# AC servo motor, 400 W, 60 mm frame

**Who it is for**
- We sell servo drives to builders of small packing, engraving and pick-and-place machines. They want a matching motor from the same supplier.
- The product is an AC servo motor with built-in position feedback and two flying leads. It will be made for us under contract.

**Performance**
- 400 W: 1.27 N m continuous at 3000 rpm, 3.81 N m peak.
- Runs from our 220 V three-phase drive: 2.5 A continuous, 8.5 A peak.
- Feedback: 2500 lines and an index over RS-422, from 5 V. The same wires report the pole position at power-up.
- Shaft load: 245 N across at mid shaft together with 90 N along it. Bearing life at least 20,000 h at 3000 rpm.

**Must fit**
- 60 mm square flange, pilot 50 h6 and 3 mm high, four M5 cap screws on a 70 mm circle.
- Shaft end 30 mm from the flange face, 14 h6 over at least the last 22 mm, 5 x 5 x 20 key, M5 thread in the end.
- Four-way and nine-way plugs, 4.14 mm pitch, to our existing cables.

**Size and mass**
- At most 105 mm behind the flange face.
- Body, label aside, within the flange's square. On one side only, rigid parts may stand out by up to 20 mm for the leads.
- At most 1.4 kg.

**Environment and use**
- IP54. Full rating in 40 °C air, bolted to a 250 x 250 x 6 mm aluminium plate. Insulation class F to IEC 60034-1.
- Each lead withstands a 100 N pull.
- A repair shop can change the bearings and feedback unit without disturbing the winding.
- Shaft and key arrive undamaged.

**Business**
- 30,000 a year.
- Factory cost at most US$45, with leads and plugs.

## Design

## What 400 W in a 60 mm square leaves room for

1.27 N m at 314 rad/s is 399 W. The drive gives 2.5 A, so the winding must make 0.51 N m per ampere.

The 60 mm square allows a 56 mm stator with 2 mm of housing at the flats. Along the axis, the front bearing and coil ends take 19.5 mm, the rear coil ends and connections 14.5, the rear shield 7 and the encoder 15. Of the 105 mm allowed, 49 remain for the core. A core that long would add about 200 g over one of 38 mm (2460 mm² x 11 mm x 7.5 g/cm³) and use up the mass limit. I take 38 mm, if the magnetics allow it.

## Ten poles and twelve teeth

Eight poles on twelve teeth have a winding factor of 0.866. Ten poles have 0.933 and less flux per pole, so the yoke can be thinner. Each of the ten neodymium magnets is 3 mm thick, and the magnetic gap is 0.5 mm.

With four coils of 60 turns in series per phase and about 1 T in the gap, a phase links 0.059 Wb. Torque is 1.5 x 5 x 0.059 x 3.54 A = 1.57 N m before leakage. I expect 1.4 N m in the gap after leakage and 4.5 N m at 8.5 A, less 0.08 for iron and friction. The first is only 4% over the rating, and both hang on the leakage and are still to be tested. Leakage leaves about 0.053 Wb, so at 3000 rpm the voltage between lines peaks near 145 V (1.73 x 5 x 314 x 0.053), well inside what a 220 V drive can supply.

## Coils wound in the open

Winding inside a finished stator needs a lane for the needle between coils. Here only 0.5 mm separates them. Loose tooth segments would also open the slots, but the bore would then depend on twelve joints, with only 0.385 mm between rotor band and stator.

I split the stator the other way. One lamination is a star of twelve teeth, joined at the bore by bridges 0.5 mm thick. Ready-wound bobbins slide on from outside, and a yoke ring closes over them. A plain spindle winder can wind every coil, which serves the cost target. Copper fills about 60% of the coil's room (10.4 of 17.3 mm²). The price is leakage: each bridge can divert 19 mm² x 2 T = 0.04 mWb, against 0.23 mWb linked by a tooth. A tooth has two, which could cut the 1.57 N m to about 1.1. A field calculation must settle this before release; if it falls short, the core must grow.

The PPS bobbin has flanges and end walls but none along the tooth. A 0.2 mm film liner insulates there and leaves the width to copper. A four-layer circuit board behind the coils joins them in star, in place of hand-laid wires. Epoxy then buries everything live except three screw terminals.

## Getting 80 W into the flange

Copper loses about 57 W when hot (3 x 2.43² x 3.2 ohm), and iron and friction 25 W. Most of it must leave through the flange. A tube with a bolted front plate would put a joint in that path and another between the seats. I choose one die-cast A380 body with the flange cast on.

The stator is shrunk in with 0.08 mm of interference. If the yoke were rigid, the housing's mean hoop stress would be 0.08/56 x 71 GPa = 101 MPa, below the alloy's yield of about 160. The thin flats can carry more than the mean, so the stress there, at the tightest fit, is to be worked out and then proved on castings. At 100 °C aluminium outgrows steel by 0.044 mm, so about 0.04 of the fit remains. Even 1 MPa of pressure there holds 22 N m (0.12 x 1 MPa x 2π x 28² x 37 mm³), over five times the peak torque. The star-to-yoke fit is only 0.02 mm, because the housing's squeeze adds to it and the thin bridges carry both.

## A rotor that leaves with both bearings

For service, the rotor should come out without touching the winding. The stator bore is 35.4 mm, so a 6202 bearing, 35 mm outside, passes through it. A 6203, at 40 mm, would stay behind in the housing. The rotor therefore enters from the rear as one group with both bearings and the rear shield.

The rear 6001 is locked on both races and so fixes the encoder's gap. The front bearing floats against a 45 N wave washer. Bearing centres are 66.1 mm apart. With 245 N at mid shaft the front one takes 245 x 91/66.1 = 337 N, which gives about 65,000 h. The rear one takes 92 N across and 90 + 45 = 135 N along. Its equivalent load is 0.56 x 92 + 1.7 x 135 = 281 N, or about 33,000 h. The rear bearing sets the fatigue life.

The shaft is toughened 42CrMo4, turned and ground. Bending at the relief under the front bearing's rear edge is about 19 MPa, under 60 with the notch, against some 400 in fatigue, so the bearings and the mating sizes set its diameters. The magnets are glued to a bonded core and banded with glass tape. At 3000 rpm each pulls outward with only 10 N (6.5 g x 15.7 mm x 314²).

## Position from a magnet on the shaft's tail

An optical disc needs a clean chamber, and many such units stop at 85 °C. I expect about 90 °C here. A magnet on the shaft's tail faces an angle sensor across 1.2 mm instead, and tolerates grease. The board also carries the selector that sends the pole signals at power-up, and the RS-422 driver. The model shows neither these chips nor the circuits of both boards yet. The carrier's ears stand at 90° and 255°, so it fits one way only. Pads on the board's back let the zero be stored with the cover off.

## Two leads, sealed and held

The power lead runs forward along the body, out of a block that stands 16.5 mm off the side, within the 20 mm allowed for rigid parts. Its three phase cores pass through a window to the terminals. The earth core ends on bare housing metal under the block.

The encoder lead leaves through the round rear cover. As each cover is screwed down, its jaw presses the jacket into a cradle until it is a quarter flatter. No separate clamp is needed. I estimate that this holds 150 N when new; the test must follow heat ageing.

O-rings seal the shield, the cover and the screw heads on cover and exit block, a moulded gasket seals the exit block, and a greased lip seal runs on the shaft.

## What 30,000 a year pays for

- Housing and shield: die-cast, painted, then turned where they fit. Spigot, stator and front-bearing seats are bored in one setting.
- Laminations: stamped from strip with bonding varnish and baked into packs, 76 sheets each.
- Bobbins, carrier, cover, exit block, backshell and shaft cap: injection moulded, with draft. The gasket is moulded in nitrile.
- Bearings, seals, magnets, screws, plugs and terminals: bought.

## Building and opening it

The stator is wound, closed, connected and potted, then pushed into the heated housing. At 150 °C the bore opens by 0.16 mm, twice the interference. A cast rib enters a notch in the potting and turns the terminals to the window. The phase cores are connected through the open rear.

Both bearings are pressed on outside the housing by their inner rings, so no pressing force crosses the balls. The rotor group slides in and four M3 screws hold the shield. Encoder, cover, seal and key follow. For repair, the key comes out first, then the four shield screws release the group. A soft cap protects shaft and key in transit.

## Check against the brief

- Continuous and peak torque, on the stated currents: to be calculated with full leakage and tested; estimates are 1.32 and 4.4 N m.
- Feedback signals: to be tested, once the encoder board's circuit is drawn.
- Bearing life: fatigue life met by calculation, 33,000 h at the rear bearing; grease life isn't shown: at about 110 °C there, ordinary grease keeps a sixth of its life at 70 °C. A high-temperature grease must be specified and tested.
- Shaft, pilot and plug sizes: met as drawn (14 h6 over 25 mm, 50 h6 x 3, 4.14 pitch). M5 screws: missed until the corner groove is deeper.
- Length: met, 94 mm. Side exit: met, 16.5 mm. Body: met, 60 mm square, plus a 0.1 mm label.
- Mass: about 1.2 kg estimated; to be weighed.
- IP54 and the 100 N pull: to be tested.
- Full rating at 40 °C, class F: to be tested; I expect 118 °C in the winding.
- Service: the winding stays in place. Pressing the old rear bearing off past the glued magnet holder is to be tested. A new encoder must have its zero set again, which needs a test head; the buyer must say whether repair shops have one.
- Transit protection: to be tested; the cap covers shaft and key.
- Cost: not costed; a priced parts list is due before release. Open winding, castings, the magnetic encoder and nitrile O-rings serve it.

Weak spots:
- The seal's lip may reach 102 °C, over the usual 100 for nitrile. It must change to fluorocarbon, which costs more.
- Without the plate or an equal machine frame, the motor cannot hold its rating.
- A centred M5 cap head clears the housing's corner groove by only 0.1 mm, but can shift 0.25 mm in its hole. The groove must be 0.3 mm deeper; washers still won't fit.
- There is no brake; the shaft turns freely without current, so the head of an upright pick-and-place axis can drop on a hand. The two plugs have no ways left for a brake in the motor, so its manual must forbid upright axes unless the machine has its own spring-applied brake that holds the loaded head without current. The buyer has yet to accept this.

design.py (build123d, millimetres) builds the pieces and their assembly, and ends with product, the parts list, where each made piece names the folder of its shop programs. Its other words: bodies: what moves as one, the first standing still; joins: how the copies of a body hold; joints: a tree, each at 0 in the pose drawn; cables: drawn only; order: each copy with the way it comes from, and how far; show: about six seconds of the product at work; beside: lies by the product; in_place: wound, tied or threaded where it sits; yearly: how many are made in a year; spec: the ratings, loads, sizes and flows of such a product; drives: what moves each axis. Part 1 of 2:

FILE: design.py
"""AC servo motor, 400 W, 1.27 N m at 3000 rpm, 60 mm flange, with a magnetic encoder and two flying leads."""

from math import cos, hypot, radians, sin, tan

from build123d import *


# The motor's own frame: z runs from the flange face to the rear, the leads leave toward +x, the label faces +y.

# Mounting face: 60 mm servo flange, pilot 50 h6, four M5 on PCD 70
FRAME, FLANGE_T, FLANGE_R = 60, 6.5, 4
PILOT_D, PILOT_H, PILOT_FIT = 50, 3, 0.01
MOUNT_PCD, MOUNT_D, MOUNT_SINK_D = 70, 5.5, 6.5
DIAGONALS = (45, 135, 225, 315)

# Housing, outside
DIE_SEAM_Z, HOUSING_L = 68, 72
BODY_FLAT, BODY_GROOVE_R, BODY_EDGE_R, BODY_LEAN = 40, 5, 2, 2
REAR_FLAT, REAR_GROOVE_R, REAR_EDGE_R, REAR_LEAN = 39, 5.5, 1.5, 3.5
COLLAR_STEP, CAST_DRAFT, CORE_DRAFT, INSIDE_R = 0.1, 1.5, 3, 0.5
RELIEF_D, RELIEF_W = 69, 2
NOTCH_FROM, NOTCH_R, NOTCH_DEPTH = 14, 29.5, 1.5
RECESS_D, RECESS_DEPTH = 41.4, 0.3
POCKET_ID, POCKET_OD, POCKET_RIB = 38.4, 45.2, 6.5
POCKET_DEPTH = 5
LABEL_W, LABEL_L, LABEL_R, LABEL_T, LABEL_Z = 26, 41, 2.5, 0.1, 37.5

# Housing, inside
SEAL_D, SEAL_W = 28, 5
SEAL_Z = RECESS_DEPTH - PILOT_H
SEAL_STOP_D, WASHER_Z, FLOOR_Z, HUB_D, HUB_Z = 23.5, 3.2, 5, 40.5, 14
FRONT_ROOM_D, SPIGOT_D, SPIGOT_SEAT_Z = 53.6, 56.6, 59
LEAD_IN, SEAT_PLAY, GLUE_GAP = 0.4, 0.012, 0.03

# Sealed bearings as bore, outside, width, and the two race diameters. The front one passes the stator's bore, so the rotor comes out with it
FRONT_BEARING, FRONT_BEARING_Z = (15, 35, 11, 21.4, 21.9), 4.4  # 6202, floating; 65000 hours under 245 N at mid shaft, 47000 at 25 out
REAR_BEARING, REAR_BEARING_Z = (12, 28, 8, 17.1, 17.7), 72  # 6001, locked
FRONT_BEARING_END, REAR_BEARING_END = FRONT_BEARING_Z + FRONT_BEARING[2], REAR_BEARING_Z + REAR_BEARING[2]
WAVE_ID, WAVE_OD, WAVE_T, WAVES, WAVE_PRELOAD = 28, 34.5, 0.4, 3, 0.2  # 2 high when free, 45 N as fitted
BORE_RING_D, BORE_RING_T, BORE_RING_GROOVE = 29.4, 1.2, 1.3  # DIN 472 28 x 1.2
CIRCLIP_D, CIRCLIP_T, CIRCLIP_GROOVE = 11.5, 1, 1.1  # DIN 471 12 x 1

# Stator: a star of 12 teeth, which takes the ready-wound bobbins from outside, in a yoke ring; four coils a phase in star, 2.3 ohms a phase.
# With the magnets at 100 C, and less what the bridges between the teeth leak, the air gap gives 1.4 N m at 2.5 A and 4.5 N m at 8.5 A;
# iron and friction take 0.08 of it.
SLOTS, SHEET_T, SHEETS, STACK_Z = 12, 0.5, 76, 19.5  # each pack is counted to its height within half a sheet
STACK_L = SHEETS * SHEET_T
STACK_END, STACK_MID = STACK_Z + STACK_L, STACK_Z + STACK_L / 2
HALF_PITCH = 180 / SLOTS
STATOR_D, STATOR_BORE, SHRINK_FIT = 56, 35.4, 0.08  # 0.04 of the fit is left at 100 C
TOOTH_W, TIP_BACK, YOKE_FACE, BRIDGE_T, BRIDGE_L, PUNCH_R = 4, 18.3, 25.4, 0.5, 3.6, 0.25
TOOTH_SEAT, TOOTH_PLAY, STAR_FIT = 0.5, 0.04, 0.02
CLOCK_ANGLE, CLOCK_R, CLOCK_W, CLOCK_L, CLOCK_PLAY = 165, 25.7, 3, 2, 0.2

# Bobbins, slot liners, coils and their pins; heights count from the end of the core.
# A coil is wound in the open, turn by turn: 60 of 0.47 wire (0.534 at most over the enamel), in nested layers of 10, 9, 10, 9, 10, 8 and 4.
BOBBIN_WALL, BOBBIN_H, BOBBIN_PLAY, BOBBIN_END_PLAY, BOBBIN_DRAFT = 0.8, 4.7, 0.1, 0.15, 0.5
LINER_T, LINER_W, LINER_PLAY = 0.2, 6.9, 0.07
BOBBIN_X = (TIP_BACK + GLUE_GAP, YOKE_FACE - BOBBIN_PLAY)
COIL_GAP, COIL_ENDS, WIRE_D, WIRE_GATE = 0.5, (2.8, 3.3), 0.47, 1.2
COIL_PIN_X, COIL_PIN_Y, COIL_PIN_D, COIL_PIN_L, COIL_PIN_IN = 26.2, 2.2, 1, 5, 2  # the pins are moulded in
PIN_BOSS_W, PIN_BOSS_H = 2.6, 3.4

# Connection ring, its three terminals, and the potting that buries all live metal but these
RING_ID, RING_OD, RING_T, RING_PIN_HOLE, RING_POST_HOLE = 36.4, 55.2, 1.2, 1.25, 1.6
RING_Z = STACK_END + BOBBIN_H
TERMINAL_R, TERMINAL_ANGLES, TERMINAL_AF, TERMINAL_H, TERMINAL_TAIL_D = 21.3, (60, 300, 240), 5, 3.7, 1.4  # U, V, W
TERMINAL_SCREW_L, LUG_TURN = 4, 105
POTTING_BORE, POTTING_D, POTTING_COVER = 35.6, (53, 55.8), (0.4, 1.2)  # front and rear
POTTING_Z = (STACK_Z - BOBBIN_H - POTTING_COVER[0], RING_Z + RING_T + POTTING_COVER[1])

# Rotor: 10 poles, 0.39 kg cm2
POLES, CORE_FLATS, CORE_BORE, CORE_RIB, CORE_HOLE, CORE_HOLE_R = 10, 28.4, 17, 0.8, 3.5, 11.3
ROTOR_D, MAGNET_W, MAGNET_SHORT, BAND_T = 34.4, 8.2, 0.6, 0.1  # the rear plate lands on the core and never on a magnet
PLATE_BORE, PLATE_D, PLATE_T = 17.2, 33, 1.5

# Shaft end: 14 h6, key DIN 6885 A 5 x 5 x 20, M5 in the end
SHAFT_D, SHAFT_OUT, SHAFT_FIT, SHAFT_CHAMFER = 14, 30, 0.006, 0.6
STEP_Z, STEP_L = -5, 1.2
KEY_W, KEY_L, KEY_END_Z, KEYWAY_DEPTH, KEY_FIT, KEY_ANGLE = 5, 20, -8.5, 3, 0.03, 12
END_THREAD, END_THREAD_L = 5, 12  # depth
JOURNAL_FIT, CORE_FIT, SHAFT_COLLAR_D, SHAFT_NECK_D, SHAFT_END_Z = 0.008, 0.06, 19.4, 16, 82.5  # the core's seat is knurled
UNDERCUT_W, UNDERCUT_DEPTH = 1, 0.25

# Rear shield; its own z = 0 is the seam with the housing
SHIELD_T, SHIELD_SCREW, SHIELD_SCREW_L = 7, (-16.5, 26.7), 14
SPIGOT_L, SPIGOT_ID, SPIGOT_FIT, SHIELD_WEB = 3, 52, 0.03, 3.5
SPIGOT_ORING, SPIGOT_GROOVE_Z, SPIGOT_GROOVE_W = (55, 1), -2, 1.4
REAR_HUB_D, REAR_HUB_L, REAR_STOP_D, BOSS_D, BOSS_H = 33, 2.5, 23, 34, 2.5
COVER_ORING, RIM_GROOVE_ID, RIM_GROOVE_OD, RIM_GROOVE_DEPTH = (52, 1.5), 51.6, 55.8, 2
SHIELD_BOSS_D, SHIELD_BOSS_Z = 6, 0.5
SHIELD_END = HOUSING_L + SHIELD_T

# Encoder
HOLDER_D, HOLDER_H, STEM_D, STEM_L, STEM_PLAY, SENSOR_MAGNET = 11.8, 3.5, 6, 6, 0.03, (10, 2.5)  # the rear bearing passes over it
SENSOR_GAP, SENSOR_H = 1.2, 1.2
BOARD_Z = SHAFT_END_Z + HOLDER_H + SENSOR_GAP + SENSOR_H
BOARD_D, BOARD_T, BOARD_FLATS = 36, 1.6, (-15.5, 13)
POST_R, SCREW_POSTS, GUIDE_POSTS, POST_D, POST_PILOT, GUIDE_D, PIN_D = 14.5, (90, 270), (135, 225), 4.6, 1.75, 3, 1.5
BOARD_SCREW_L, BOARD_SCREW_HOLE, BOARD_PIN_HOLE = 8, 2.5, 1.7
CARRIER_WALL, CARRIER_PLAY, CARRIER_LIFT, CARRIER_HOLE, CARRIER_SCREW_R, EAR_W = 1.5, 0.15, 0.2, 20, 22, 6
EAR_ANGLES = (90, 255)  # out of line, so that the carrier fits one way only
SOCKET_X, SOCKET_SIZE, SOCKET_PITCH = 10.2, (4.05, 14.5, 4.25), 1.25  # JST GH, nine ways

# Encoder cover
COVER_D, COVER_H, COVER_EDGE_R, MOULD_DRAFT, FINE_DRAFT = 55.5, 15, 2, 1, 0.7
COVER_WALL, COVER_TONGUE, COVER_SCREW_R = 1.8, 0.8, 23.3
WELL_D, WELL_WALL, WELL_FLOOR, SMALL_SCREW, SMALL_SCREW_L, SMALL_CLEAR = 5.4, 1.1, 2.5, 2.5, 8, 2.8
SCREW_CORDS, SCREW_GLAND = {2: 0.4, 2.5: 0.6}, (1.25, 0.75)  # O-rings in the heads of the sealing screws, and their grooves' width and depth in cords
COVER_PORT_X, COVER_PORT_H, COVER_PORT_W = 28, 7.5, 12
PORT_D, PORT_WALL, GROMMET_TAIL, GROMMET_BARB, GROMMET_GRIP = 9, 2.4, 8, 1, 0.4

# Cord grips: as the cover or the exit block is screwed down, its jaw presses the jacket into a cradle, a quarter flatter.
# About 150 N of squeeze, which holds a pull of 150 N and a twist of 0.35 N m.
JAW_BITE, JAW_R, JAW_OPEN, JAW_T, JAW_W, JACKET_PAST = 0.25, 4.5, 1, 2, 8.4, 2
SIGNAL_GRIP_X, POWER_GRIP_X, CRADLE_T = 23, -4.5, 3

# Exit block of the power lead; its own z stands off the housing, its own x runs along the motor
EXIT_Z, EXIT_NOSE, EXIT_W, EXIT_EAR_L, EXIT_EAR_W, EXIT_TOP_X = 58.5, 9.5, 17, 11, 24, 46.5
EXIT_BASE_L, EXIT_BASE_W, EXIT_BASE_T, EXIT_BASE_R, EXIT_SLOPE_X, EXIT_SLOPE = 24, 27.4, 1.8, 3, 6, 53
EXIT_SCREW, EXIT_SCREW_L, EXIT_SCREW_AT, EXIT_CLEAR = 2, 6, (9, 10.7), 2.3
EXIT_WALL, EXIT_FOOT_D, EXIT_PORT_H, ARCH_W, ARCH_H, ARCH_R, ARCH_LEAN = 1.8, 4, 6, 9.2, 11, 3.5, 8
PAD_H, GASKET_T, GASKET_SQUEEZE, GASKET_COLLAR, GASKET_WALL, GASKET_HOLE, GASKET_TAIL = 1.5, 1.5, 0.3, 3.2, 0.8, 4.2, 4  # 45 Shore A
WINDOW_L, WINDOW_W, WINDOW_R, WINDOW_Z = 5.4, 10.8, 2.2, 66
PLINTH_AT, PLINTH_SIZE, PLINTH_R, PLINTH_H = (-1.4, 1.5), (10.4, 17), 3, 0.8
EARTH_AT, EARTH_SPOT_D, EARTH_SPOT_DEPTH, EARTH_SCREW_L = (0.3, 6.4), 6.4, 0.2, 6
PAD_X = FRAME / 2 + PAD_H
EXIT_X = PAD_X + GASKET_T - GASKET_SQUEEZE
EXIT_H = EXIT_TOP_X - EXIT_X
EARTH_X = PAD_X + PLINTH_H - EARTH_SPOT_DEPTH

# Leads and plugs: AMP Mini-Universal MATE-N-LOK, pitch 4.14; a plug's own z runs to its nose, its latch lies toward -y
POWER_D, SIGNAL_D, CORE_D, PAIR_D = 6.5, 6, 1.8, 0.8
PLUG_PITCH, PLUG_L, PLUG_BODY_L, PLUG_RIM, SILO_W, PLUG_FLANGE = 4.14, 23.7, 14.6, 1.5, 3.7, (0.9, 1.2)
CONTACT_Z = 3

# Backshell half; it lies on its parting face, y = 0
SHELL_W, SHELL_H, SHELL_TAIL_H, SHELL_DRAFT = 19.4, 9, 5.5, 1.5
SHELL_NOSE, SHELL_SLOPE, SHELL_TAIL, SHELL_BLEND_R, SHELL_EDGE_R = 3.5, (-2, -9), -18.5, 3, 0.6
SHELL_SCREW_X, SHELL_SCREW_Z, SHELL_HEAD_D, SHELL_NUT_AF, SHELL_NOTCH = 6, -14.7, 4.8, 4.1, (12.2, 1.6, 0.9)
SHELL_HEAD_Y, SHELL_NUT_Y, SHELL_WALL, SHELL_CLAMP_Z, SHELL_PLAY = 2.5, 3.6, 1.8, -11, 0.1
BUSH_D, BUSH_L, BUSH_GRIP, BUSH_OUT = 7.3, 12, 0.5, 4

# Shaft cap
CAP_D, CAP_L, CAP_WALL, CAP_KEY_W, CAP_KEY_H = 17, 28, 0.9, 7.2, 10.6

# Metric coarse pitches, and pan heads as diameter and height
PITCH = {2: 0.4, 2.5: 0.45, 3: 0.5, 5: 0.8}
PAN_HEADS = {2: (4, 1.6), 2.2: (4.2, 1.8), 2.5: (5, 2.1), 3: (5.6, 2.4)}


def polar(radius, angle):
    return radius * cos(radians(angle)), radius * sin(radians(angle))


def turned(point, angle):
    x, y = point
    return x * cos(radians(angle)) - y * sin(radians(angle)), x * sin(radians(angle)) + y * cos(radians(angle))


def lean(depth, angle):
    """How far a drafted wall moves over that depth."""
    return depth * tan(radians(angle))


def level(z):
    return Plane.XY.offset(z)


def figure(corners, plane=Plane.XY):
    """A closed outline through corners (x, y) or (x, y, radius)."""
    with BuildSketch(plane) as outline:
        Polygon(*[c[:2] for c in corners], align=None)
        for radius in sorted({c[2] for c in corners if len(c) == 3}):
            spots = [c for c in corners if c[2:] == (radius,)]
            fillet([v for v in outline.vertices() if any(hypot(v.X - c[0], v.Y - c[1]) < 1e-6 for c in spots)], radius)
    face = outline.sketch.face()
    return face if face.normal_at().dot(plane.z_dir) > 0 else -face


def section(*corners):
    """Half a section, as (radius, z), to revolve about z."""
    return figure(corners, Plane.XZ)


def repeated(corners, count):
    """The corners of one sector, repeated round the axis."""
    return [(*turned(c[:2], k * 360 / count), *c[2:]) for k in range(count) for c in corners]


def ring_section(bore, outside, z0, z1):
    return section((bore / 2, z0), (outside / 2, z0), (outside / 2, z1), (bore / 2, z1))


def drafted(outline, height, angle):
    """The outline raised by height, its walls leaning in by angle (out, if that is negative)."""
    bodies = []
    for face in outline.faces():
        base = Plane(face)
        prism = Solid.extrude(face, base.z_dir * height)
        walls = [f for f in prism.faces() if abs(f.normal_at().dot(base.z_dir)) < 0.5]
        bodies.append(prism.draft(walls, base if height > 0 else base.reverse(), angle))
    return Compound(bodies)


def sharp_edges(room, above):
    """A room's sharp outer edges above that height, which are the inside corners of the piece round it."""
    faces, edges = room.faces(), []
    for edge in room.edges():
        normals = [face.normal_at(edge @ 0.5) for face in faces if edge in face.edges()]
        if edge.center().Z > above and len(normals) == 2 and normals[0].dot(normals[1]) < 0.95:
            if not room.is_inside(edge @ 0.5 + (normals[0] - normals[1]).normalized() * 0.02):
                edges.append(edge)
    return edges


def blind_thread(size, depth):
    """Section of a tapped blind hole below z = 0: chamfer, thread, three pitches of tap drill and its point."""
    core, floor = (size - PITCH[size]) / 2, -depth - 3 * PITCH[size]
    mouth = 0.1 * size
    return section((0, 0), (size / 2 + mouth, 0), (size / 2, -mouth), (size / 2, -depth), (core, -depth), (core, floor), (0, floor - lean(core, 20)))


def cord_jaw(cable, height, thick=JAW_T, width=JAW_W, angle=MOULD_DRAFT):
    """One jaw of a cord grip, which rises by height to a lead that runs along the x axis."""
    with BuildPart() as jaw:
        with BuildSketch(level(-JAW_OPEN)) as top:
            RectangleRounded(thick, width, INSIDE_R)
        add(drafted(top.sketch, JAW_OPEN - height, -angle))
        with Locations((0, 0, JAW_R - cable * (1 - JAW_BITE) / 2)):
            Cylinder(JAW_R, 2 * thick, rotation=(0, 90, 0), mode=Mode.SUBTRACT)
    return jaw.part


# ---------------------------------------------------------------- Housing and shield

SHIELD_SCREWS = [turned(SHIELD_SCREW, 90 * k) for k in range(4)]
SHIELD_THREAD_L = SHIELD_SCREW_L - SHIELD_T + 1
COVER_SCREWS = [polar(COVER_SCREW_R, a) for a in DIAGONALS]
CARRIER_SCREWS = [polar(CARRIER_SCREW_R, a) for a in EAR_ANGLES]
EXIT_SCREWS = [(sx * EXIT_SCREW_AT[0], sy * EXIT_SCREW_AT[1]) for sx, sy in ((1, 1), (-1, 1), (-1, -1), (1, -1))]

# The room round the front bearing's hub, as (radius, z)
FRONT_ROOM = [(HUB_D / 2, HUB_Z), (HUB_D / 2 + lean(HUB_Z - FLOOR_Z, CORE_DRAFT), FLOOR_Z, 1.2),
              (FRONT_ROOM_D / 2 - lean(STACK_Z - FLOOR_Z, CORE_DRAFT), FLOOR_Z, 1.2), (FRONT_ROOM_D / 2, STACK_Z)]


def grooved_square(across, flat, groove_r, edge_r, wall_lean, z):
    """The body's outline: a square with a groove at each corner, which clears a mounting screw's head and key."""
    half, ridge = across / 2, flat / 2
    root = ridge + lean(half - ridge, wall_lean)
    return figure(repeated([(half, ridge, edge_r), (root, root, groove_r), (ridge, half, edge_r)], 4), level(z))


def exit_plane(x):
    """A plane across the exit block at that distance from the axis."""
    return Plane((x, 0, EXIT_Z), x_dir=(0, 0, 1), z_dir=(1, 0, 0))


def exit_base(plane=Plane.XY):
    """Footprint of the exit block, its gasket and its pad."""
    with BuildSketch(plane) as outline:
        RectangleRounded(EXIT_BASE_L, EXIT_BASE_W, EXIT_BASE_R)
    return outline.sketch


def plinth(grow=0):
    """What carries the cradle and the earth screw on the housing's pad, and locates the gasket."""
    with BuildSketch() as outline:
        with Locations(PLINTH_AT):
            RectangleRounded(*[size + 2 * grow for size in PLINTH_SIZE], PLINTH_R + grow)
    return outline.sketch


def window(inset=0):
    """The way of the power cores through the housing's wall, in the exit block's frame."""
    with BuildSketch() as outline:
        with Locations((WINDOW_Z - EXIT_Z, 0)):
            RectangleRounded(WINDOW_L - 2 * inset, WINDOW_W - 2 * inset, WINDOW_R - inset)
    return outline.sketch


def front_pockets():
    """Four arcs that lighten the front wall, between ribs on the diagonals."""
    with BuildSketch(level(-PILOT_H)) as pockets:
        Circle(POCKET_OD / 2)
        Circle(POCKET_ID / 2, mode=Mode.SUBTRACT)
        for angle in DIAGONALS[:2]:
            Rectangle(FRAME, POCKET_RIB, rotation=angle, mode=Mode.SUBTRACT)
        fillet(pockets.vertices(), 1)
    return pockets.sketch


def pry_notches():
    """A notch at each corner of the rear face, for levering the shield off."""
    with BuildSketch(level(HOUSING_L - NOTCH_DEPTH)) as notches:
        with PolarLocations(0, 4):
            with Locations((NOTCH_FROM, REAR_FLAT / 2 + 2.5)):
                Rectangle(10, 10, align=Align.MIN)
        Circle(NOTCH_R, mode=Mode.SUBTRACT)
    return notches.sketch


def pocket_cores():
    with BuildPart() as cores:
        add(drafted(front_pockets(), POCKET_DEPTH, CORE_DRAFT + 1))
        fillet(cores.edges().group_by(Axis.Z)[-1], INSIDE_R)
    return cores.part


def clock_rib():
    """A rib that enters the potting's notch, and so turns the stator's terminals to the window."""
    z = POTTING_Z[0] + CLOCK_L
    with BuildSketch(level(z)) as top:
        with PolarLocations(CLOCK_R, 1, CLOCK_ANGLE):
            RectangleRounded(CLOCK_L, CLOCK_W, INSIDE_R, align=(Align.MIN, Align.CENTER))
    return drafted(top.sketch, FLOOR_Z - z, -CORE_DRAFT)


def make_housing():
    front_seat, stator_seat, spigot_seat = (FRONT_BEARING[1] + SEAT_PLAY) / 2, STATOR_D / 2, SPIGOT_D / 2
    pilot = (PILOT_D - PILOT_FIT) / 2
    with BuildPart() as housing:
        with BuildSketch():
            RectangleRounded(FRAME, FRAME, FLANGE_R)
        extrude(amount=FLANGE_T)
        extrude(grooved_square(FRAME, BODY_FLAT, BODY_GROOVE_R, BODY_EDGE_R, BODY_LEAN, FLANGE_T), DIE_SEAM_Z - FLANGE_T)
        add(drafted(grooved_square(FRAME - 2 * COLLAR_STEP, REAR_FLAT, REAR_GROOVE_R, BODY_EDGE_R, REAR_LEAN, DIE_SEAM_Z), HOUSING_L - DIE_SEAM_Z, CAST_DRAFT))
        revolve(ring_section(RELIEF_D, 2 * FRAME, FLANGE_T, FLANGE_T + RELIEF_W), mode=Mode.SUBTRACT)
        extrude(pry_notches(), NOTCH_DEPTH, mode=Mode.SUBTRACT)

        # Pad under the exit block, with its plinth and the cord grip's cradle
        extrude(exit_base(exit_plane(PAD_X)), -PAD_H - 1)
        extrude(exit_plane(PAD_X) * plinth(), PLINTH_H)
        with Locations(exit_plane(EXIT_X + EXIT_PORT_H) * Pos(POWER_GRIP_X, 0)):
            add(cord_jaw(POWER_D, EXIT_X + EXIT_PORT_H - PAD_X - PLINTH_H, CRADLE_T, angle=CORE_DRAFT))

        # Pilot, with its recess and pockets
        revolve(section((0, 0), (pilot, 0), (pilot, LEAD_IN - PILOT_H), (pilot - LEAD_IN, -PILOT_H), (RECESS_D / 2, -PILOT_H), (RECESS_D / 2 - RECESS_DEPTH, SEAL_Z), (0, SEAL_Z)))
        add(pocket_cores(), mode=Mode.SUBTRACT)

        # Seats of seal, front bearing, stator and spigot
        revolve(section(
            (0, SEAL_Z), (SEAL_D / 2 + LEAD_IN, SEAL_Z), (SEAL_D / 2, SEAL_Z + LEAD_IN), (SEAL_D / 2, SEAL_Z + SEAL_W), (SEAL_STOP_D / 2, SEAL_Z + SEAL_W),
            (SEAL_STOP_D / 2, WASHER_Z), (front_seat, WASHER_Z), (front_seat, HUB_Z - LEAD_IN), (front_seat + LEAD_IN, HUB_Z), *FRONT_ROOM,
            (stator_seat + UNDERCUT_DEPTH, STACK_Z), (stator_seat + UNDERCUT_DEPTH, STACK_Z + UNDERCUT_W), (stator_seat, STACK_Z + UNDERCUT_W),
            (stator_seat, SPIGOT_SEAT_Z - 1), (spigot_seat, SPIGOT_SEAT_Z), (spigot_seat, HOUSING_L - 0.8), (spigot_seat + 0.3, HOUSING_L), (0, HOUSING_L)), mode=Mode.SUBTRACT)
        add(clock_rib())

        with Locations(Plane.XY.reverse()):
            with PolarLocations(MOUNT_PCD / 2, 4, DIAGONALS[0]):
                CounterSinkHole(MOUNT_D / 2, MOUNT_SINK_D / 2, FLANGE_T, 90)
        with Locations(*[(x, y, HOUSING_L) for x, y in SHIELD_SCREWS]):
            add(revolve(blind_thread(3, SHIELD_THREAD_L), mode=Mode.PRIVATE), mode=Mode.SUBTRACT)

        # Window for the power cores, and the exit block's threads
        with BuildSketch(exit_plane(PAD_X)):
            add(window())
            with Locations(*EXIT_SCREWS):
                Circle(EXIT_SCREW / 2)
        extrude(amount=-8, mode=Mode.SUBTRACT)

        # The earth screw's thread, and bare metal under its lug
        with Locations(exit_plane(PAD_X + PLINTH_H) * Pos(*EARTH_AT)):
            CounterBoreHole(3 / 2, EARTH_SPOT_D / 2, EARTH_SPOT_DEPTH, 8)
    return housing.part


def shield_room():
    """The ring-shaped room in the shield's front, less its screw bosses."""
    depth = SHIELD_T - SHIELD_WEB + SPIGOT_L
    with BuildPart() as room:
        revolve(section((REAR_HUB_D / 2, -SPIGOT_L - 1), (SPIGOT_ID / 2, -SPIGOT_L - 1), (SPIGOT_ID / 2 - lean(depth + 1, CORE_DRAFT), depth - SPIGOT_L, 1),
                        (REAR_HUB_D / 2 + lean(depth + 1, CORE_DRAFT), depth - SPIGOT_L, 1)))
        with BuildSketch(level(SHIELD_BOSS_Z)) as bosses:
            for radius, angles in ((COVER_SCREW_R, DIAGONALS), (CARRIER_SCREW_R, EAR_ANGLES)):
                for angle in angles:
                    with PolarLocations(radius + 2, 1, angle):
                        SlotCenterToCenter(4, SHIELD_BOSS_D)
        add(drafted(bosses.sketch, SHIELD_T, -CORE_DRAFT - 1), mode=Mode.SUBTRACT)
        fillet(sharp_edges(room.solid(), -SPIGOT_L), INSIDE_R)
    return room.part


def make_rear_shield():
    spigot, root, seat = (SPIGOT_D - SPIGOT_FIT) / 2, SPIGOT_ORING[0] / 2, (REAR_BEARING[1] + SEAT_PLAY) / 2
    front, stop, top = REAR_BEARING_Z - HOUSING_L, REAR_BEARING_END - HOUSING_L, SHIELD_T + BOSS_H
    with BuildPart() as shield:
        add(drafted(grooved_square(FRAME, REAR_FLAT + 0.4, REAR_GROOVE_R, REAR_EDGE_R, REAR_LEAN, 0), SHIELD_T, CAST_DRAFT))

        # Spigot with its O-ring groove, bearing hub, and the encoder's pilot
        revolve(section((0, -REAR_HUB_L), (REAR_HUB_D / 2 + 1, -REAR_HUB_L), (REAR_HUB_D / 2 + 1, -SPIGOT_L), (spigot - LEAD_IN, -SPIGOT_L), (spigot, LEAD_IN - SPIGOT_L),
                        (spigot, SPIGOT_GROOVE_Z), (root, SPIGOT_GROOVE_Z), (root, SPIGOT_GROOVE_Z + SPIGOT_GROOVE_W), (spigot, SPIGOT_GROOVE_Z + SPIGOT_GROOVE_W), (spigot, 0), (0, 0)))
        revolve(section((0, SHIELD_T), (BOSS_D / 2, SHIELD_T), (BOSS_D / 2, top - LEAD_IN), (BOSS_D / 2 - LEAD_IN, top), (0, top)))
        add(shield_room(), mode=Mode.SUBTRACT)

        # Bearing seat with its ring groove, and the groove for the cover's rim
        revolve(section((0, -REAR_HUB_L), (seat + LEAD_IN, -REAR_HUB_L), (seat, LEAD_IN - REAR_HUB_L), (seat, front - BORE_RING_GROOVE), (BORE_RING_D / 2, front - BORE_RING_GROOVE),
                        (BORE_RING_D / 2, front), (seat, front), (seat, stop), (REAR_STOP_D / 2, stop), (REAR_STOP_D / 2, top), (0, top)), mode=Mode.SUBTRACT)
        revolve(ring_section(RIM_GROOVE_ID, RIM_GROOVE_OD, SHIELD_T - RIM_GROOVE_DEPTH, SHIELD_T), mode=Mode.SUBTRACT)

        with Locations(level(SHIELD_T)):
            with Locations(*SHIELD_SCREWS):
                Hole(3.4 / 2, SHIELD_T)
            with Locations(*COVER_SCREWS, *CARRIER_SCREWS):
                Hole(SMALL_SCREW / 2, SHIELD_T)
    return shield.part


def make_label():
    with BuildPart() as label:
        with BuildSketch():
            RectangleRounded(LABEL_W, LABEL_L, LABEL_R)
        extrude(amount=LABEL_T)
    return label.part


# ---------------------------------------------------------------- Stator

TOOTH_ANGLES = [HALF_PITCH * (2 * k + 1) for k in range(SLOTS)]
COIL_PINS = [(COIL_PIN_X, -COIL_PIN_Y), (COIL_PIN_X, COIL_PIN_Y)]  # start and finish
PIN_SEATS = [Pos(x, y, STACK_L / 2 + PIN_BOSS_H - COIL_PIN_IN) for x, y in COIL_PINS]
TERMINALS = [polar(TERMINAL_R, a) for a in TERMINAL_ANGLES]
LINER_BORE = (TOOTH_W + 2 * BOBBIN_PLAY, STACK_L + 2 * BOBBIN_END_PLAY)
LINER_OUTSIDE = [size + 2 * LINER_T for size in LINER_BORE]
BOBBIN_BORE = [size + 2 * LINER_PLAY for size in LINER_OUTSIDE]
BOBBIN_TUBE = (LINER_OUTSIDE[0], BOBBIN_BORE[1] + 2 * BOBBIN_WALL)


def beside_slot(corners):
    """Corners in the frame of the tooth before the slot that lies along +x."""
    return [(*turned(c[:2], -HALF_PITCH), *c[2:]) for c in corners]


def about_slot(corners):
    """Those corners, and their mirror images beyond the slot's middle."""
    return corners + [(c[0], -c[1], *c[2:]) for c in reversed(corners)]


def bridge_corners(inset=0):
    """Where a tooth's tip steps down to the bridge that joins it to the next."""
    half = BRIDGE_L / 2 - inset
    step = (TIP_BACK + inset - half * sin(radians(HALF_PITCH))) / cos(radians(HALF_PITCH))
    return [(step, -half), (STATOR_BORE / 2 + BRIDGE_T + inset, PUNCH_R - half)]


def star_corners():
    end = YOKE_FACE + TOOTH_SEAT + STAR_FIT / 2
    return repeated(about_slot(beside_slot([(end, TOOTH_W / 2, 2 * PUNCH_R), (TIP_BACK, TOOTH_W / 2, PUNCH_R)]) + bridge_corners()), SLOTS)


def yoke_corners():
    """The yoke's inside: twelve flats, each with a seat for a tooth's end."""
    half = (TOOTH_W + TOOTH_PLAY) / 2
    side = beside_slot([(YOKE_FACE + TOOTH_SEAT, half, PUNCH_R), (YOKE_FACE, half)])
    corners = about_slot(side)
    return repeated([*corners[:2], (YOKE_FACE / cos(radians(HALF_PITCH)), 0, 2 * PUNCH_R), *corners[2:]], SLOTS)


def make_stator_lamination():
    with BuildPart() as lamination:
        extrude(figure(star_corners()), SHEET_T)
        Hole(STATOR_BORE / 2)
    return lamination.part


def make_yoke_lamination():
    with BuildPart() as lamination:
        with BuildSketch():
            Circle((STATOR_D + SHRINK_FIT) / 2)
            add(figure(yoke_corners()), mode=Mode.SUBTRACT)
        extrude(amount=SHEET_T)
    return lamination.part


def bobbin_blank():
    """A bobbin's tube, flanges and pin boss, before its holes. It lies along +x; z = 0 is the middle of the core."""
    with BuildPart() as blank:
        with BuildSketch(Plane.YZ.offset(BOBBIN_X[0])):
            RectangleRounded(*BOBBIN_TUBE, BOBBIN_WALL)
        extrude(amount=BOBBIN_X[1] - BOBBIN_X[0])
        for x in (BOBBIN_X[0], BOBBIN_X[1] - BOBBIN_WALL):
            with BuildSketch(Plane.YZ.offset(x)):
                RectangleRounded(2 * (lean(x, HALF_PITCH) - BOBBIN_PLAY), STACK_L + 2 * BOBBIN_H, 1)
            extrude(amount=BOBBIN_WALL)
        with BuildSketch(level(LINER_BORE[1] / 2)):  # it also stops the liner and the yoke
            with Locations((BOBBIN_X[1], 0)):
                Rectangle(COIL_PIN_X + PIN_BOSS_W / 2 - BOBBIN_X[1], 2 * COIL_PIN_Y + PIN_BOSS_W, align=(Align.MIN, Align.CENTER))
        extrude(amount=PIN_BOSS_H - BOBBIN_END_PLAY)
    return blank.part


def bobbin_bore():
    with BuildSketch(Plane.YZ.offset(BOBBIN_X[0])) as mouth:
        Rectangle(*BOBBIN_BORE)
    return drafted(mouth.sketch, BOBBIN_X[1] - BOBBIN_X[0], BOBBIN_DRAFT)


def make_bobbin():
    """Two flanges, which reach past the coil on every side, and a wall over each end of the tooth. Along the tooth the coil lies on the liner."""
    with BuildPart() as bobbin:
        add(bobbin_blank())
        add(bobbin_bore(), mode=Mode.SUBTRACT)
        chamfer(bobbin.faces().sort_by(Axis.X)[0].inner_wires()[0].edges(), PUNCH_R)
        with Locations(*PIN_SEATS):
            add(make_coil_pin(), mode=Mode.SUBTRACT)
        with Locations(level(STACK_L / 2 + PIN_BOSS_H)):
            with Locations(*[(BOBBIN_X[1], y) for x, y in COIL_PINS]):  # gates for the coil's tails
                Box(BOBBIN_WALL, WIRE_GATE, BOBBIN_H, align=(Align.MAX, Align.CENTER, Align.MIN), mode=Mode.SUBTRACT)
    return bobbin.part


def make_slot_liner():
    """A length of wound film tube that lines the whole tooth without a seam. Its edges lie under the bobbin's flanges."""
    with BuildPart() as liner:
        with BuildSketch(Plane.YZ.offset(BOBBIN_X[1])):
            RectangleRounded(*LINER_OUTSIDE, 2 * LINER_T)
            RectangleRounded(*LINER_BORE, LINER_T, mode=Mode.SUBTRACT)
        extrude(amount=-LINER_W)
    return liner.part


def make_coil_pin():
    with BuildPart() as pin:
        Cylinder(COIL_PIN_D / 2, COIL_PIN_L, align=(Align.CENTER, Align.CENTER, Align.MIN))
        chamfer(pin.edges().filter_by(GeomType.CIRCLE), 0.3)
    return pin.part


def coil_outside(grow=0):
    """A coil's outside: each side thickens with the slot, up to the gap between two coils."""
    faces = (BOBBIN_X[0] + BOBBIN_WALL + GLUE_GAP - grow, BOBBIN_X[1] - BOBBIN_WALL - GLUE_GAP + grow)
    with BuildPart() as outside:
        for x, end in zip(faces, COIL_ENDS):
            with BuildSketch(Plane.YZ.offset(x)):
                RectangleRounded(2 * (lean(x, HALF_PITCH) + grow) - COIL_GAP, BOBBIN_TUBE[1] + 2 * (end + grow), end + BOBBIN_WALL)
        loft()
    return outside.part


def make_coil():
    """One tooth's winding, with each tail wound twice round its pin."""
    wrap = STACK_L / 2 + PIN_BOSS_H + GLUE_GAP
    with BuildPart() as coil:
        add(coil_outside())
        with BuildSketch(Plane.YZ):
            RectangleRounded(*[size + 2 * GLUE_GAP for size in BOBBIN_TUBE], BOBBIN_WALL + GLUE_GAP)
        extrude(amount=YOKE_FACE, mode=Mode.SUBTRACT)
        with BuildSketch(Plane.YZ.offset(COIL_PIN_X)):
            with Locations(*[(y, wrap + 0.7 * WIRE_D) for x, y in COIL_PINS]):
                Circle(WIRE_D / 2)
        extrude(amount=BOBBIN_X[1] - 2 * BOBBIN_WALL - COIL_PIN_X)
        with Locations(*[(x, y, wrap + WIRE_D) for x, y in COIL_PINS]):
            Cylinder(COIL_PIN_D / 2 + GLUE_GAP + WIRE_D, 2 * WIRE_D)
            Cylinder(COIL_PIN_D / 2 + GLUE_GAP, 2 * WIRE_D, mode=Mode.SUBTRACT)
    return coil.part


def make_connection_ring():
    with BuildPart() as ring:
        revolve(ring_section(RING_ID, RING_OD, 0, RING_T))
        with Locations(*[turned(pin, a) for a in TOOTH_ANGLES for pin in COIL_PINS]):
            Hole(RING_PIN_HOLE / 2)
        with Locations(*TERMINALS):
            Hole(RING_POST_HOLE / 2)
    return ring.part


def make_terminal():
    """A blind brass post with a solder tail; the potting keys its hexagon against the screw's torque."""
    with BuildPart() as post:
        with BuildSketch():
            RegularPolygon(TERMINAL_AF / 2, 6, major_radius=False, rotation=30)
        extrude(amount=TERMINAL_H)
        Cylinder(TERMINAL_TAIL_D / 2, RING_T, align=(Align.CENTER, Align.CENTER, Align.MAX))
        with Locations((0, 0, TERMINAL_H)):
            Hole(SMALL_SCREW / 2, TERMINAL_H - LEAD_IN)
    return post.part


def wound_bobbin():
    """The room that a bobbin takes with its coil and pins."""
    with BuildPart() as room:
        add(bobbin_blank())
        add(coil_outside(GLUE_GAP))
        with Locations(level(STACK_L / 2 + PIN_BOSS_H)):
            with Locations((BOBBIN_X[1], 0)):
                Box(COIL_PIN_X + PIN_BOSS_W / 2 - BOBBIN_X[1], 2 * COIL_PIN_Y + PIN_BOSS_W, BOBBIN_H - PIN_BOSS_H, align=(Align.MIN, Align.CENTER, Align.MIN))
            with Locations(*COIL_PINS):
                Cylinder(COIL_PIN_D / 2 + GLUE_GAP, COIL_PIN_L - COIL_PIN_IN + GLUE_GAP, align=(Align.CENTER, Align.CENTER, Align.MIN))
    return room.part


def make_potting():
    """Epoxy, cast under vacuum: it closes each slot between the coils and to the iron, and buries coil ends, pins and ring."""
    flank = TOOTH_W / 2 + BOBBIN_WALL
    slot = about_slot(beside_slot([(BOBBIN_X[1], lean(BOBBIN_X[1], HALF_PITCH) - GLUE_GAP), (BOBBIN_X[1], flank), (BOBBIN_X[0], flank)]) + bridge_corners(GLUE_GAP))
    with BuildPart() as potting:
        revolve(section((POTTING_BORE / 2, POTTING_Z[0]), (POTTING_D[0] / 2 - LEAD_IN, POTTING_Z[0]), (POTTING_D[0] / 2, POTTING_Z[0] + 2),
                        (POTTING_D[0] / 2, STACK_Z - GLUE_GAP), (POTTING_BORE / 2, STACK_Z - GLUE_GAP)))
        revolve(ring_section(POTTING_BORE, POTTING_D[1], STACK_END + GLUE_GAP, POTTING_Z[1]))
        with PolarLocations(0, SLOTS):
            add(extrude(figure(slot, level(STACK_Z - GLUE_GAP)), STACK_L + 2 * GLUE_GAP, mode=Mode.PRIVATE))
        with Locations((0, 0, STACK_MID)):
            with PolarLocations(0, SLOTS, HALF_PITCH):
                add(wound_bobbin(), mode=Mode.SUBTRACT)
        revolve(ring_section(RING_ID, RING_OD, RING_Z, RING_Z + RING_T), mode=Mode.SUBTRACT)
        with BuildSketch(level(RING_Z + RING_T)):
            for angle in TERMINAL_ANGLES:
                with PolarLocations(TERMINAL_R, 1, angle):
                    RegularPolygon(TERMINAL_AF / 2 + GLUE_GAP, 6, major_radius=False, rotation=30)
        extrude(amount=TERMINAL_H, mode=Mode.SUBTRACT)
        with BuildSketch(level(POTTING_Z[0])):  # notch for the housing's rib
            with PolarLocations(CLOCK_R - CLOCK_PLAY, 1, CLOCK_ANGLE):
                Rectangle(CLOCK_W, CLOCK_W + 2 * CLOCK_PLAY, align=(Align.MIN, Align.CENTER))
        extrude(amount=CLOCK_L + 0.5, mode=Mode.SUBTRACT)
    return potting.part


# ---------------------------------------------------------------- Rotor

CORE_SEAT = (STACK_Z - PLATE_T, STACK_END + PLATE_T)
CORE_HOLES = [polar(CORE_HOLE_R, k * 360 / POLES) for k in range(POLES)]
STEM_HOLE_L = STEM_L + 2


def shaft_profile(stock=0.0):
    """The shaft's outline as (radius, z), front to rear; stock is left on the faces that are ground."""
    end, front, rear = (SHAFT_D - SHAFT_FIT) / 2 + stock, (FRONT_BEARING[0] + JOURNAL_FIT) / 2 + stock, (REAR_BEARING[0] + JOURNAL_FIT) / 2 + stock
    collar, core, neck = SHAFT_COLLAR_D / 2, (CORE_BORE + CORE_FIT) / 2, SHAFT_NECK_D / 2
    return [(end - SHAFT_CHAMFER, -SHAFT_OUT), (end, SHAFT_CHAMFER - SHAFT_OUT), (end, STEP_Z), (front, STEP_Z + STEP_L), (front, FRONT_BEARING_END),
            (collar, FRONT_BEARING_END), (collar, CORE_SEAT[0]), (core, CORE_SEAT[0]), (core, CORE_SEAT[1]), (neck, CORE_SEAT[1] + 2), (neck, REAR_BEARING_Z),
            (rear, REAR_BEARING_Z), (rear, SHAFT_END_Z - LEAD_IN), (rear - LEAD_IN, SHAFT_END_Z)]


# Reliefs at the three shoulders and the circlip's groove, as root diameter, from, to
SHAFT_GROOVES = [(FRONT_BEARING[0] - 2 * UNDERCUT_DEPTH, FRONT_BEARING_END - UNDERCUT_W, FRONT_BEARING_END),
                 (CORE_BORE - 2 * UNDERCUT_DEPTH, CORE_SEAT[0], CORE_SEAT[0] + UNDERCUT_W),
                 (REAR_BEARING[0] - 2 * UNDERCUT_DEPTH, REAR_BEARING_Z, REAR_BEARING_Z + UNDERCUT_W),
                 (CIRCLIP_D, REAR_BEARING_END - 0.05, REAR_BEARING_END - 0.05 + CIRCLIP_GROOVE)]


def make_shaft():
    with BuildPart() as shaft:
        revolve(section((0, -SHAFT_OUT), *shaft_profile(), (0, SHAFT_END_Z)))
        for root, z0, z1 in SHAFT_GROOVES:
            revolve(ring_section(root, root + 2, z0, z1), mode=Mode.SUBTRACT)
        with BuildSketch(Plane.ZX.offset(SHAFT_D / 2 - KEYWAY_DEPTH)):
            with Locations((KEY_END_Z - SHAFT_OUT / 2, 0)):
                SlotOverall(SHAFT_OUT, KEY_W - KEY_FIT)
        extrude(amount=KEY_W, mode=Mode.SUBTRACT)
        with Locations(level(-SHAFT_OUT).reverse()):
            add(revolve(blind_thread(END_THREAD, END_THREAD_L), mode=Mode.PRIVATE), mode=Mode.SUBTRACT)
        floor = SHAFT_END_Z - STEM_HOLE_L  # seat of the magnet holder
        revolve(section((0, SHAFT_END_Z), (STEM_D / 2 + LEAD_IN, SHAFT_END_Z), (STEM_D / 2, SHAFT_END_Z - LEAD_IN), (STEM_D / 2, floor), (0, floor - lean(STEM_D / 2, 20))), mode=Mode.SUBTRACT)
    return shaft.part


def rotor_core_corners():
    """Ten flats for the magnets, with a rib between each two."""
    half = 180 / POLES
    tip = CORE_FLATS / 2 / cos(radians(half))
    foot = tip - lean(CORE_RIB / 2, half)
    return repeated([turned(c, half) for c in ((foot, -CORE_RIB / 2), (tip + CORE_RIB, -CORE_RIB / 2), (tip + CORE_RIB, CORE_RIB / 2), (foot, CORE_RIB / 2))], POLES)


def make_rotor_lamination():
    """The holes lighten the core, and line the sheets up on the pins of the fixture in which they are baked to one pack."""
    with BuildPart() as lamination:
        extrude(figure(rotor_core_corners()), SHEET_T)
        Hole(CORE_BORE / 2)
        with Locations(*CORE_HOLES):
            Hole(CORE_HOLE / 2)
    return lamination.part


def make_balance_plate():
    with BuildPart() as plate:
        revolve(ring_section(PLATE_BORE, PLATE_D, 0, PLATE_T))
    return plate.part


def make_magnet():
    with BuildPart() as magnet:
        with BuildSketch():
            Circle(ROTOR_D / 2)
            with Locations((CORE_FLATS / 2 + GLUE_GAP, 0)):
                Rectangle(ROTOR_D, MAGNET_W, align=(Align.MIN, Align.CENTER), mode=Mode.INTERSECT)
        extrude(amount=STACK_L - MAGNET_SHORT)
    return magnet.part


def make_band():
    with BuildPart() as band:
        revolve(ring_section(ROTOR_D + GLUE_GAP, ROTOR_D + GLUE_GAP + 2 * BAND_T, 0, STACK_L - MAGNET_SHORT))
    return band.part


def make_key():
    with BuildPart() as key:
        with BuildSketch(Plane.ZX):
            SlotOverall(KEY_L, KEY_W)
        extrude(amount=KEY_W)
        chamfer(key.faces().filter_by(Axis.Y).edges(), 0.25)
    return key.part


def make_magnet_holder():
    stem, pocket, floor = (STEM_D - STEM_PLAY) / 2, SENSOR_MAGNET[0] / 2 + GLUE_GAP, HOLDER_H - SENSOR_MAGNET[1]
    with BuildPart() as holder:
        revolve(section((0, -STEM_L), (stem - LEAD_IN, -STEM_L), (stem, LEAD_IN - STEM_L), (stem, 0), (HOLDER_D / 2, 0), (HOLDER_D / 2, HOLDER_H),
                        (pocket + 0.3, HOLDER_H), (pocket, HOLDER_H - 0.3), (pocket, floor), (0, floor)))
    return holder.part


def make_sensor_magnet():
    with BuildPart() as magnet:
        Cylinder(SENSOR_MAGNET[0] / 2, SENSOR_MAGNET[1], align=(Align.CENTER, Align.CENTER, Align.MIN))
        chamfer(magnet.edges().filter_by(GeomType.CIRCLE), 0.2)
    return magnet.part

# ---------------------------------------------------------------- Encoder and exits

def make_encoder_carrier():
    """A hat over the shield's pilot, with posts and guide pins for the board, and a foot with the cord grip's cradle."""
    bore, under, seat = (BOSS_D + CARRIER_PLAY) / 2, BOSS_H + CARRIER_LIFT, BOARD_Z - SHIELD_END
    top, outside = under + CARRIER_WALL, bore + CARRIER_WALL
    guides = [polar(POST_R, 180 - a) for a in GUIDE_POSTS]
    with BuildPart() as carrier:
        revolve(section((bore + LEAD_IN, 0), (outside + LEAD_IN, 0), (outside, top, 0.8), (CARRIER_HOLE / 2, top), (CARRIER_HOLE / 2, under), (bore, under, 0.4), (bore, LEAD_IN)))
        with BuildSketch() as ears:
            for angle in EAR_ANGLES:
                with PolarLocations(CARRIER_SCREW_R / 2, 1, angle):
                    SlotCenterToCenter(CARRIER_SCREW_R, EAR_W)
            RectangleRounded(SIGNAL_GRIP_X + JAW_T / 2 + 0.3, JAW_W + 1, INSIDE_R, align=(Align.MIN, Align.CENTER))
            Circle(bore + 1, mode=Mode.SUBTRACT)
        add(drafted(ears.sketch, WELL_FLOOR, MOULD_DRAFT))
        with Locations((SIGNAL_GRIP_X, 0, COVER_PORT_H)):
            add(cord_jaw(SIGNAL_D, COVER_PORT_H - WELL_FLOOR))
        with Locations(*CARRIER_SCREWS):
            Hole(SMALL_CLEAR / 2)
        with BuildSketch(level(seat)) as posts:
            with Locations(*[polar(POST_R, a) for a in SCREW_POSTS]):
                Circle(POST_D / 2)
            with Locations(*guides):
                Circle(GUIDE_D / 2)
        add(drafted(posts.sketch, top - seat, -MOULD_DRAFT))
        deck = carrier.faces().filter_by(Plane.XY).sort_by_distance((CARRIER_HOLE / 2, 0, top))[0]
        fillet([edge for edge in deck.inner_wires().edges() if edge.radius < POST_D], 0.4)
        with Locations(*[(x, y, seat) for x, y in guides]):
            add(revolve(section((0, 0), (PIN_D / 2, 0), (PIN_D / 2, BOARD_T), (PIN_D / 2 - 0.3, BOARD_T + 0.6), (0, BOARD_T + 0.6)), mode=Mode.PRIVATE))
        with Locations(*[(*polar(POST_R, a), seat) for a in SCREW_POSTS]):
            CounterSinkHole(POST_PILOT / 2, POST_PILOT / 2 + 0.3, seat, 90)
    return carrier.part


def make_encoder_board():
    """Its parts stand on its top, which faces the magnet; the pads for setting the zero lie open on its back."""
    with BuildPart() as board:
        with BuildSketch():
            Circle(BOARD_D / 2)
            with Locations((BOARD_FLATS[0], 0)):
                Rectangle(BOARD_FLATS[1] - BOARD_FLATS[0], 2 * BOARD_D, align=(Align.MIN, Align.CENTER), mode=Mode.INTERSECT)
        extrude(amount=BOARD_T)
        with Locations(*[polar(POST_R, a) for a in SCREW_POSTS]):
            Hole(BOARD_SCREW_HOLE / 2)
        with Locations(*[polar(POST_R, a) for a in GUIDE_POSTS]):
            Hole(BOARD_PIN_HOLE / 2)
    return board.part


def screw_wells(spots, floor, top):
    """Wells for sunk screw heads, with the clearance holes below them."""
    with BuildPart() as wells:
        with Locations(*spots):
            add(revolve(section((0, 0), (SMALL_CLEAR / 2, 0), (SMALL_CLEAR / 2, floor), (WELL_D / 2, floor), (WELL_D / 2 + lean(top - floor, FINE_DRAFT), top), (0, top)), mode=Mode.PRIVATE))
    return wells.part


def cover_skin():
    """The encoder cover before it is hollowed."""
    rim = COVER_D / 2
    with BuildPart() as skin:
        revolve(section((0, -COVER_TONGUE), (rim, -COVER_TONGUE), (rim - lean(COVER_H + COVER_TONGUE, MOULD_DRAFT), COVER_H, COVER_EDGE_R), (0, COVER_H)))
        with BuildSketch(Plane.YZ.offset(COVER_PORT_X)) as seat:  # flat seat of the grommet
            with Locations((0, COVER_PORT_H)):
                Circle(COVER_PORT_W / 2)
        add(drafted(seat.sketch, -3, -2))
    return skin.part


def cover_room():
    """The room in the encoder cover, less the walls of its wells, the grommet's seat and the cord grip's jaw."""
    inside, roof = COVER_D / 2 - COVER_WALL, COVER_H - COVER_WALL
    with BuildPart() as room:
        revolve(section((0, -COVER_TONGUE), (inside, -COVER_TONGUE), (inside - lean(roof + COVER_TONGUE, MOULD_DRAFT), roof, 0.6), (0, roof)))
        with BuildSketch() as walls:
            with PolarLocations(COVER_SCREW_R + 2, 4, DIAGONALS[0]):
                SlotCenterToCenter(4, WELL_D + 2 * WELL_WALL)
            with Locations((COVER_PORT_X - PORT_WALL + lean(COVER_PORT_H, MOULD_DRAFT) - 0.3, 0)):
                Rectangle(5, 20, align=(Align.MIN, Align.CENTER))
        add(drafted(walls.sketch, COVER_H, -MOULD_DRAFT), mode=Mode.SUBTRACT)
        fillet(sharp_edges(room.solid(), 0.1), INSIDE_R)
        with Locations(Pos(SIGNAL_GRIP_X, 0, COVER_PORT_H) * Rot(180, 0, 0)):
            add(cord_jaw(SIGNAL_D, roof - COVER_PORT_H), mode=Mode.SUBTRACT)
    return room.part


def make_encoder_cover():
    with BuildPart() as cover:
        add(cover_skin())
        add(cover_room(), mode=Mode.SUBTRACT)
        add(screw_wells(COVER_SCREWS, WELL_FLOOR, COVER_H), mode=Mode.SUBTRACT)
        with Locations(Plane.YZ.offset(COVER_PORT_X)):
            with Locations((0, COVER_PORT_H)):
                Hole(PORT_D / 2, PORT_WALL + GROMMET_BARB)
    return cover.part


def exit_tower(wall=0):
    """The exit block above its base, or the room in it: a nose along the motor, an ear to each side, and a roof that falls to the rear."""
    front, rear, nose, ear, tip = EXIT_NOSE - (wall and PORT_WALL), EXIT_BASE_L / 2 - wall, EXIT_W / 2 - wall, EXIT_EAR_L / 2 - wall, EXIT_EAR_W / 2 - wall
    corner, scallop, edge = (0.6, 2, 0.6) if wall else (1.5, 1.5, 1)
    side = [(rear, nose, corner), (ear, nose, scallop), (ear, tip, edge), (-ear, tip, edge), (-ear, nose, scallop), (-front, nose, corner)]
    with BuildPart() as tower:
        add(drafted(figure(side + [(x, -y, r) for x, y, r in reversed(side)]), EXIT_H - wall, FINE_DRAFT))
        slope = Plane((EXIT_SLOPE_X, 0, EXIT_H), z_dir=(sin(radians(EXIT_SLOPE)), 0, cos(radians(EXIT_SLOPE))))
        split(bisect_by=slope.offset(-wall), keep=Keep.BOTTOM)
    return tower.part


def exit_room():
    """The room in the exit block, less the cord grip's jaw."""
    with BuildPart() as room:
        add(exit_tower(EXIT_WALL))
        fillet([e for e in sharp_edges(room.solid(), EXIT_H / 2) if e.bounding_box().min.Z > 1], 0.4)
        with Locations(Pos(POWER_GRIP_X, 0, EXIT_PORT_H) * Rot(180, 0, 0)):
            add(cord_jaw(POWER_D, EXIT_H - EXIT_PORT_H, width=EXIT_W), mode=Mode.SUBTRACT)
    return room.part


def exit_arch(grow=0):
    """The arch in the block's front wall, which comes down over the gasket's grommet and wedges it."""
    half, top = ARCH_W / 2 + grow, ARCH_H + grow
    foot = half + lean(top, ARCH_LEAN)
    outline = figure([(foot, 0), (half, top, ARCH_R + grow), (-half, top, ARCH_R + grow), (-foot, 0)], Plane.YZ.offset(-EXIT_BASE_L / 2))
    return Solid.extrude(outline, (EXIT_BASE_L / 2 - EXIT_NOSE + PORT_WALL + 0.2, 0, 0))


def make_exit_block():
    with BuildPart() as block:
        add(exit_tower())
        fillet([e for e in sharp_edges(block.solid(), EXIT_H / 2) if e.bounding_box().min.Z > 1], 0.5)
        extrude(exit_base(), EXIT_BASE_T)
        add(exit_room(), mode=Mode.SUBTRACT)
        add(exit_arch(), mode=Mode.SUBTRACT)
        with BuildSketch():  # feet that land on the housing and set the squeeze of gasket and cord grip
            with Locations(*EXIT_SCREWS):
                Circle(EXIT_FOOT_D / 2)
        extrude(amount=PAD_X - EXIT_X)
        with Locations(*EXIT_SCREWS):
            Hole(EXIT_CLEAR / 2)
    return block.part


def make_exit_gasket():
    """One with the lead's grommet, and with a collar that lines the housing's window; z = 0 is the exit block's underside."""
    under, bore = GASKET_SQUEEZE / 2 - GASKET_T, (POWER_D - GROMMET_GRIP) / 2
    with BuildPart() as gasket:
        extrude(exit_base(level(under)), GASKET_T)
        extrude(level(under) * window(), -GASKET_COLLAR)
        chamfer(gasket.edges().group_by(Axis.Z)[0], LEAD_IN)
        extrude(window(GASKET_WALL), 2 * GASKET_COLLAR, both=True, mode=Mode.SUBTRACT)
        extrude(plinth(0.1), GASKET_T, both=True, mode=Mode.SUBTRACT)
        with Locations(*EXIT_SCREWS):
            Hole(GASKET_HOLE / 2)
        add(exit_arch(GASKET_SQUEEZE))
        with Locations(Plane((-EXIT_BASE_L / 2, 0, EXIT_PORT_H), z_dir=(-1, 0, 0))):
            Cone(ARCH_W / 2, bore + 0.9, GASKET_TAIL, align=(Align.CENTER, Align.CENTER, Align.MIN))
            Cylinder(bore, 4 * GASKET_TAIL, mode=Mode.SUBTRACT)
    return gasket.part


# ---------------------------------------------------------------- Plugs and cap

def plug_width(rows):
    return rows * PLUG_PITCH + PLUG_RIM


def plug_ways(rows):
    """The cavities' centres in pin order, starting beside the latch."""
    return [(((rows - 1) / 2 - i) * PLUG_PITCH, (j - (rows - 1) / 2) * PLUG_PITCH) for j in range(rows) for i in range(rows)]


def make_plug(rows):
    """A bought plug housing of rows x rows ways, with its rear flanges and rocking latch."""
    width, (out, thick) = plug_width(rows), PLUG_FLANGE
    with BuildPart() as plug:
        with BuildSketch():
            RectangleRounded(width, width, 0.5)
        extrude(amount=PLUG_BODY_L)
        with BuildSketch():
            Rectangle(width + 2 * out, width - 3, rotation=0 if rows == 3 else 90)
        extrude(amount=thick)
        with BuildSketch(level(PLUG_BODY_L)):
            with Locations(*plug_ways(rows)):
                RectangleRounded(SILO_W, SILO_W, 0.6)
        extrude(amount=PLUG_L - PLUG_BODY_L)
        chamfer(plug.edges().group_by(Axis.Z)[-1], 0.25)
        with Locations(*[(x, y, PLUG_L) for x, y in plug_ways(rows)]):
            CounterBoreHole(0.75, 1.3, PLUG_L - PLUG_BODY_L + 1, PLUG_L)
        with Locations(Plane.XY.reverse()):
            with Locations(*plug_ways(rows)):
                Hole(1.45, PLUG_BODY_L - 3)
        latch = [(0, 12.6), (1.4, 12.6), (1.9, 6), (3.4, 6), (3.4, 7.2), (2.9, 7.2), (2.6, 21.5), (1.6, 21.5), (0.7, 19.6), (1.5, 19.6), (1.5, 14.2), (0, 14.2)]
        extrude(figure([(-width / 2 - y, z) for y, z in latch], Plane.YZ), 2, both=True)
    return plug.part


def make_contact():
    with BuildPart() as contact:
        revolve(section((0, CONTACT_Z + 5), (CORE_D / 2, CONTACT_Z + 5), (CORE_D / 2, CONTACT_Z), (1.2, CONTACT_Z), (1.2, PLUG_BODY_L - 3), (0.75, PLUG_BODY_L - 3),
                        (0.75, PLUG_L - 3), (0.3, PLUG_L - 2), (0, PLUG_L - 2)))
    return contact.part


def shell_plane(y):
    """A plane parallel to the backshell's parting face, with x across and y toward the tail."""
    return Plane((0, y, 0), x_dir=(1, 0, 0), z_dir=(0, 1, 0))


def backshell_skin():
    with BuildPart() as skin:
        with BuildSketch(shell_plane(0)) as outline:
            with Locations((0, -SHELL_NOSE)):
                RectangleRounded(SHELL_W, SHELL_NOSE - SHELL_TAIL, 1, align=(Align.CENTER, Align.MIN))
        add(drafted(outline.sketch, SHELL_H, SHELL_DRAFT))
        slope = [(SHELL_H, SHELL_SLOPE[0]), (SHELL_TAIL_H, SHELL_SLOPE[1]), (SHELL_TAIL_H, SHELL_TAIL), (SHELL_H, SHELL_TAIL)]
        extrude(figure(slope, Plane.YZ), SHELL_W, both=True, mode=Mode.SUBTRACT)
        fillet(skin.edges().filter_by(Axis.X).filter_by_position(Axis.Z, SHELL_SLOPE[1], SHELL_SLOPE[0]), SHELL_BLEND_R)
        back = [edge for face in skin.faces() if face.normal_at().Y > 0.5 for edge in face.edges()]
        fillet([edge for edge in back if back.count(edge) == 1], SHELL_EDGE_R)
    return skin.part
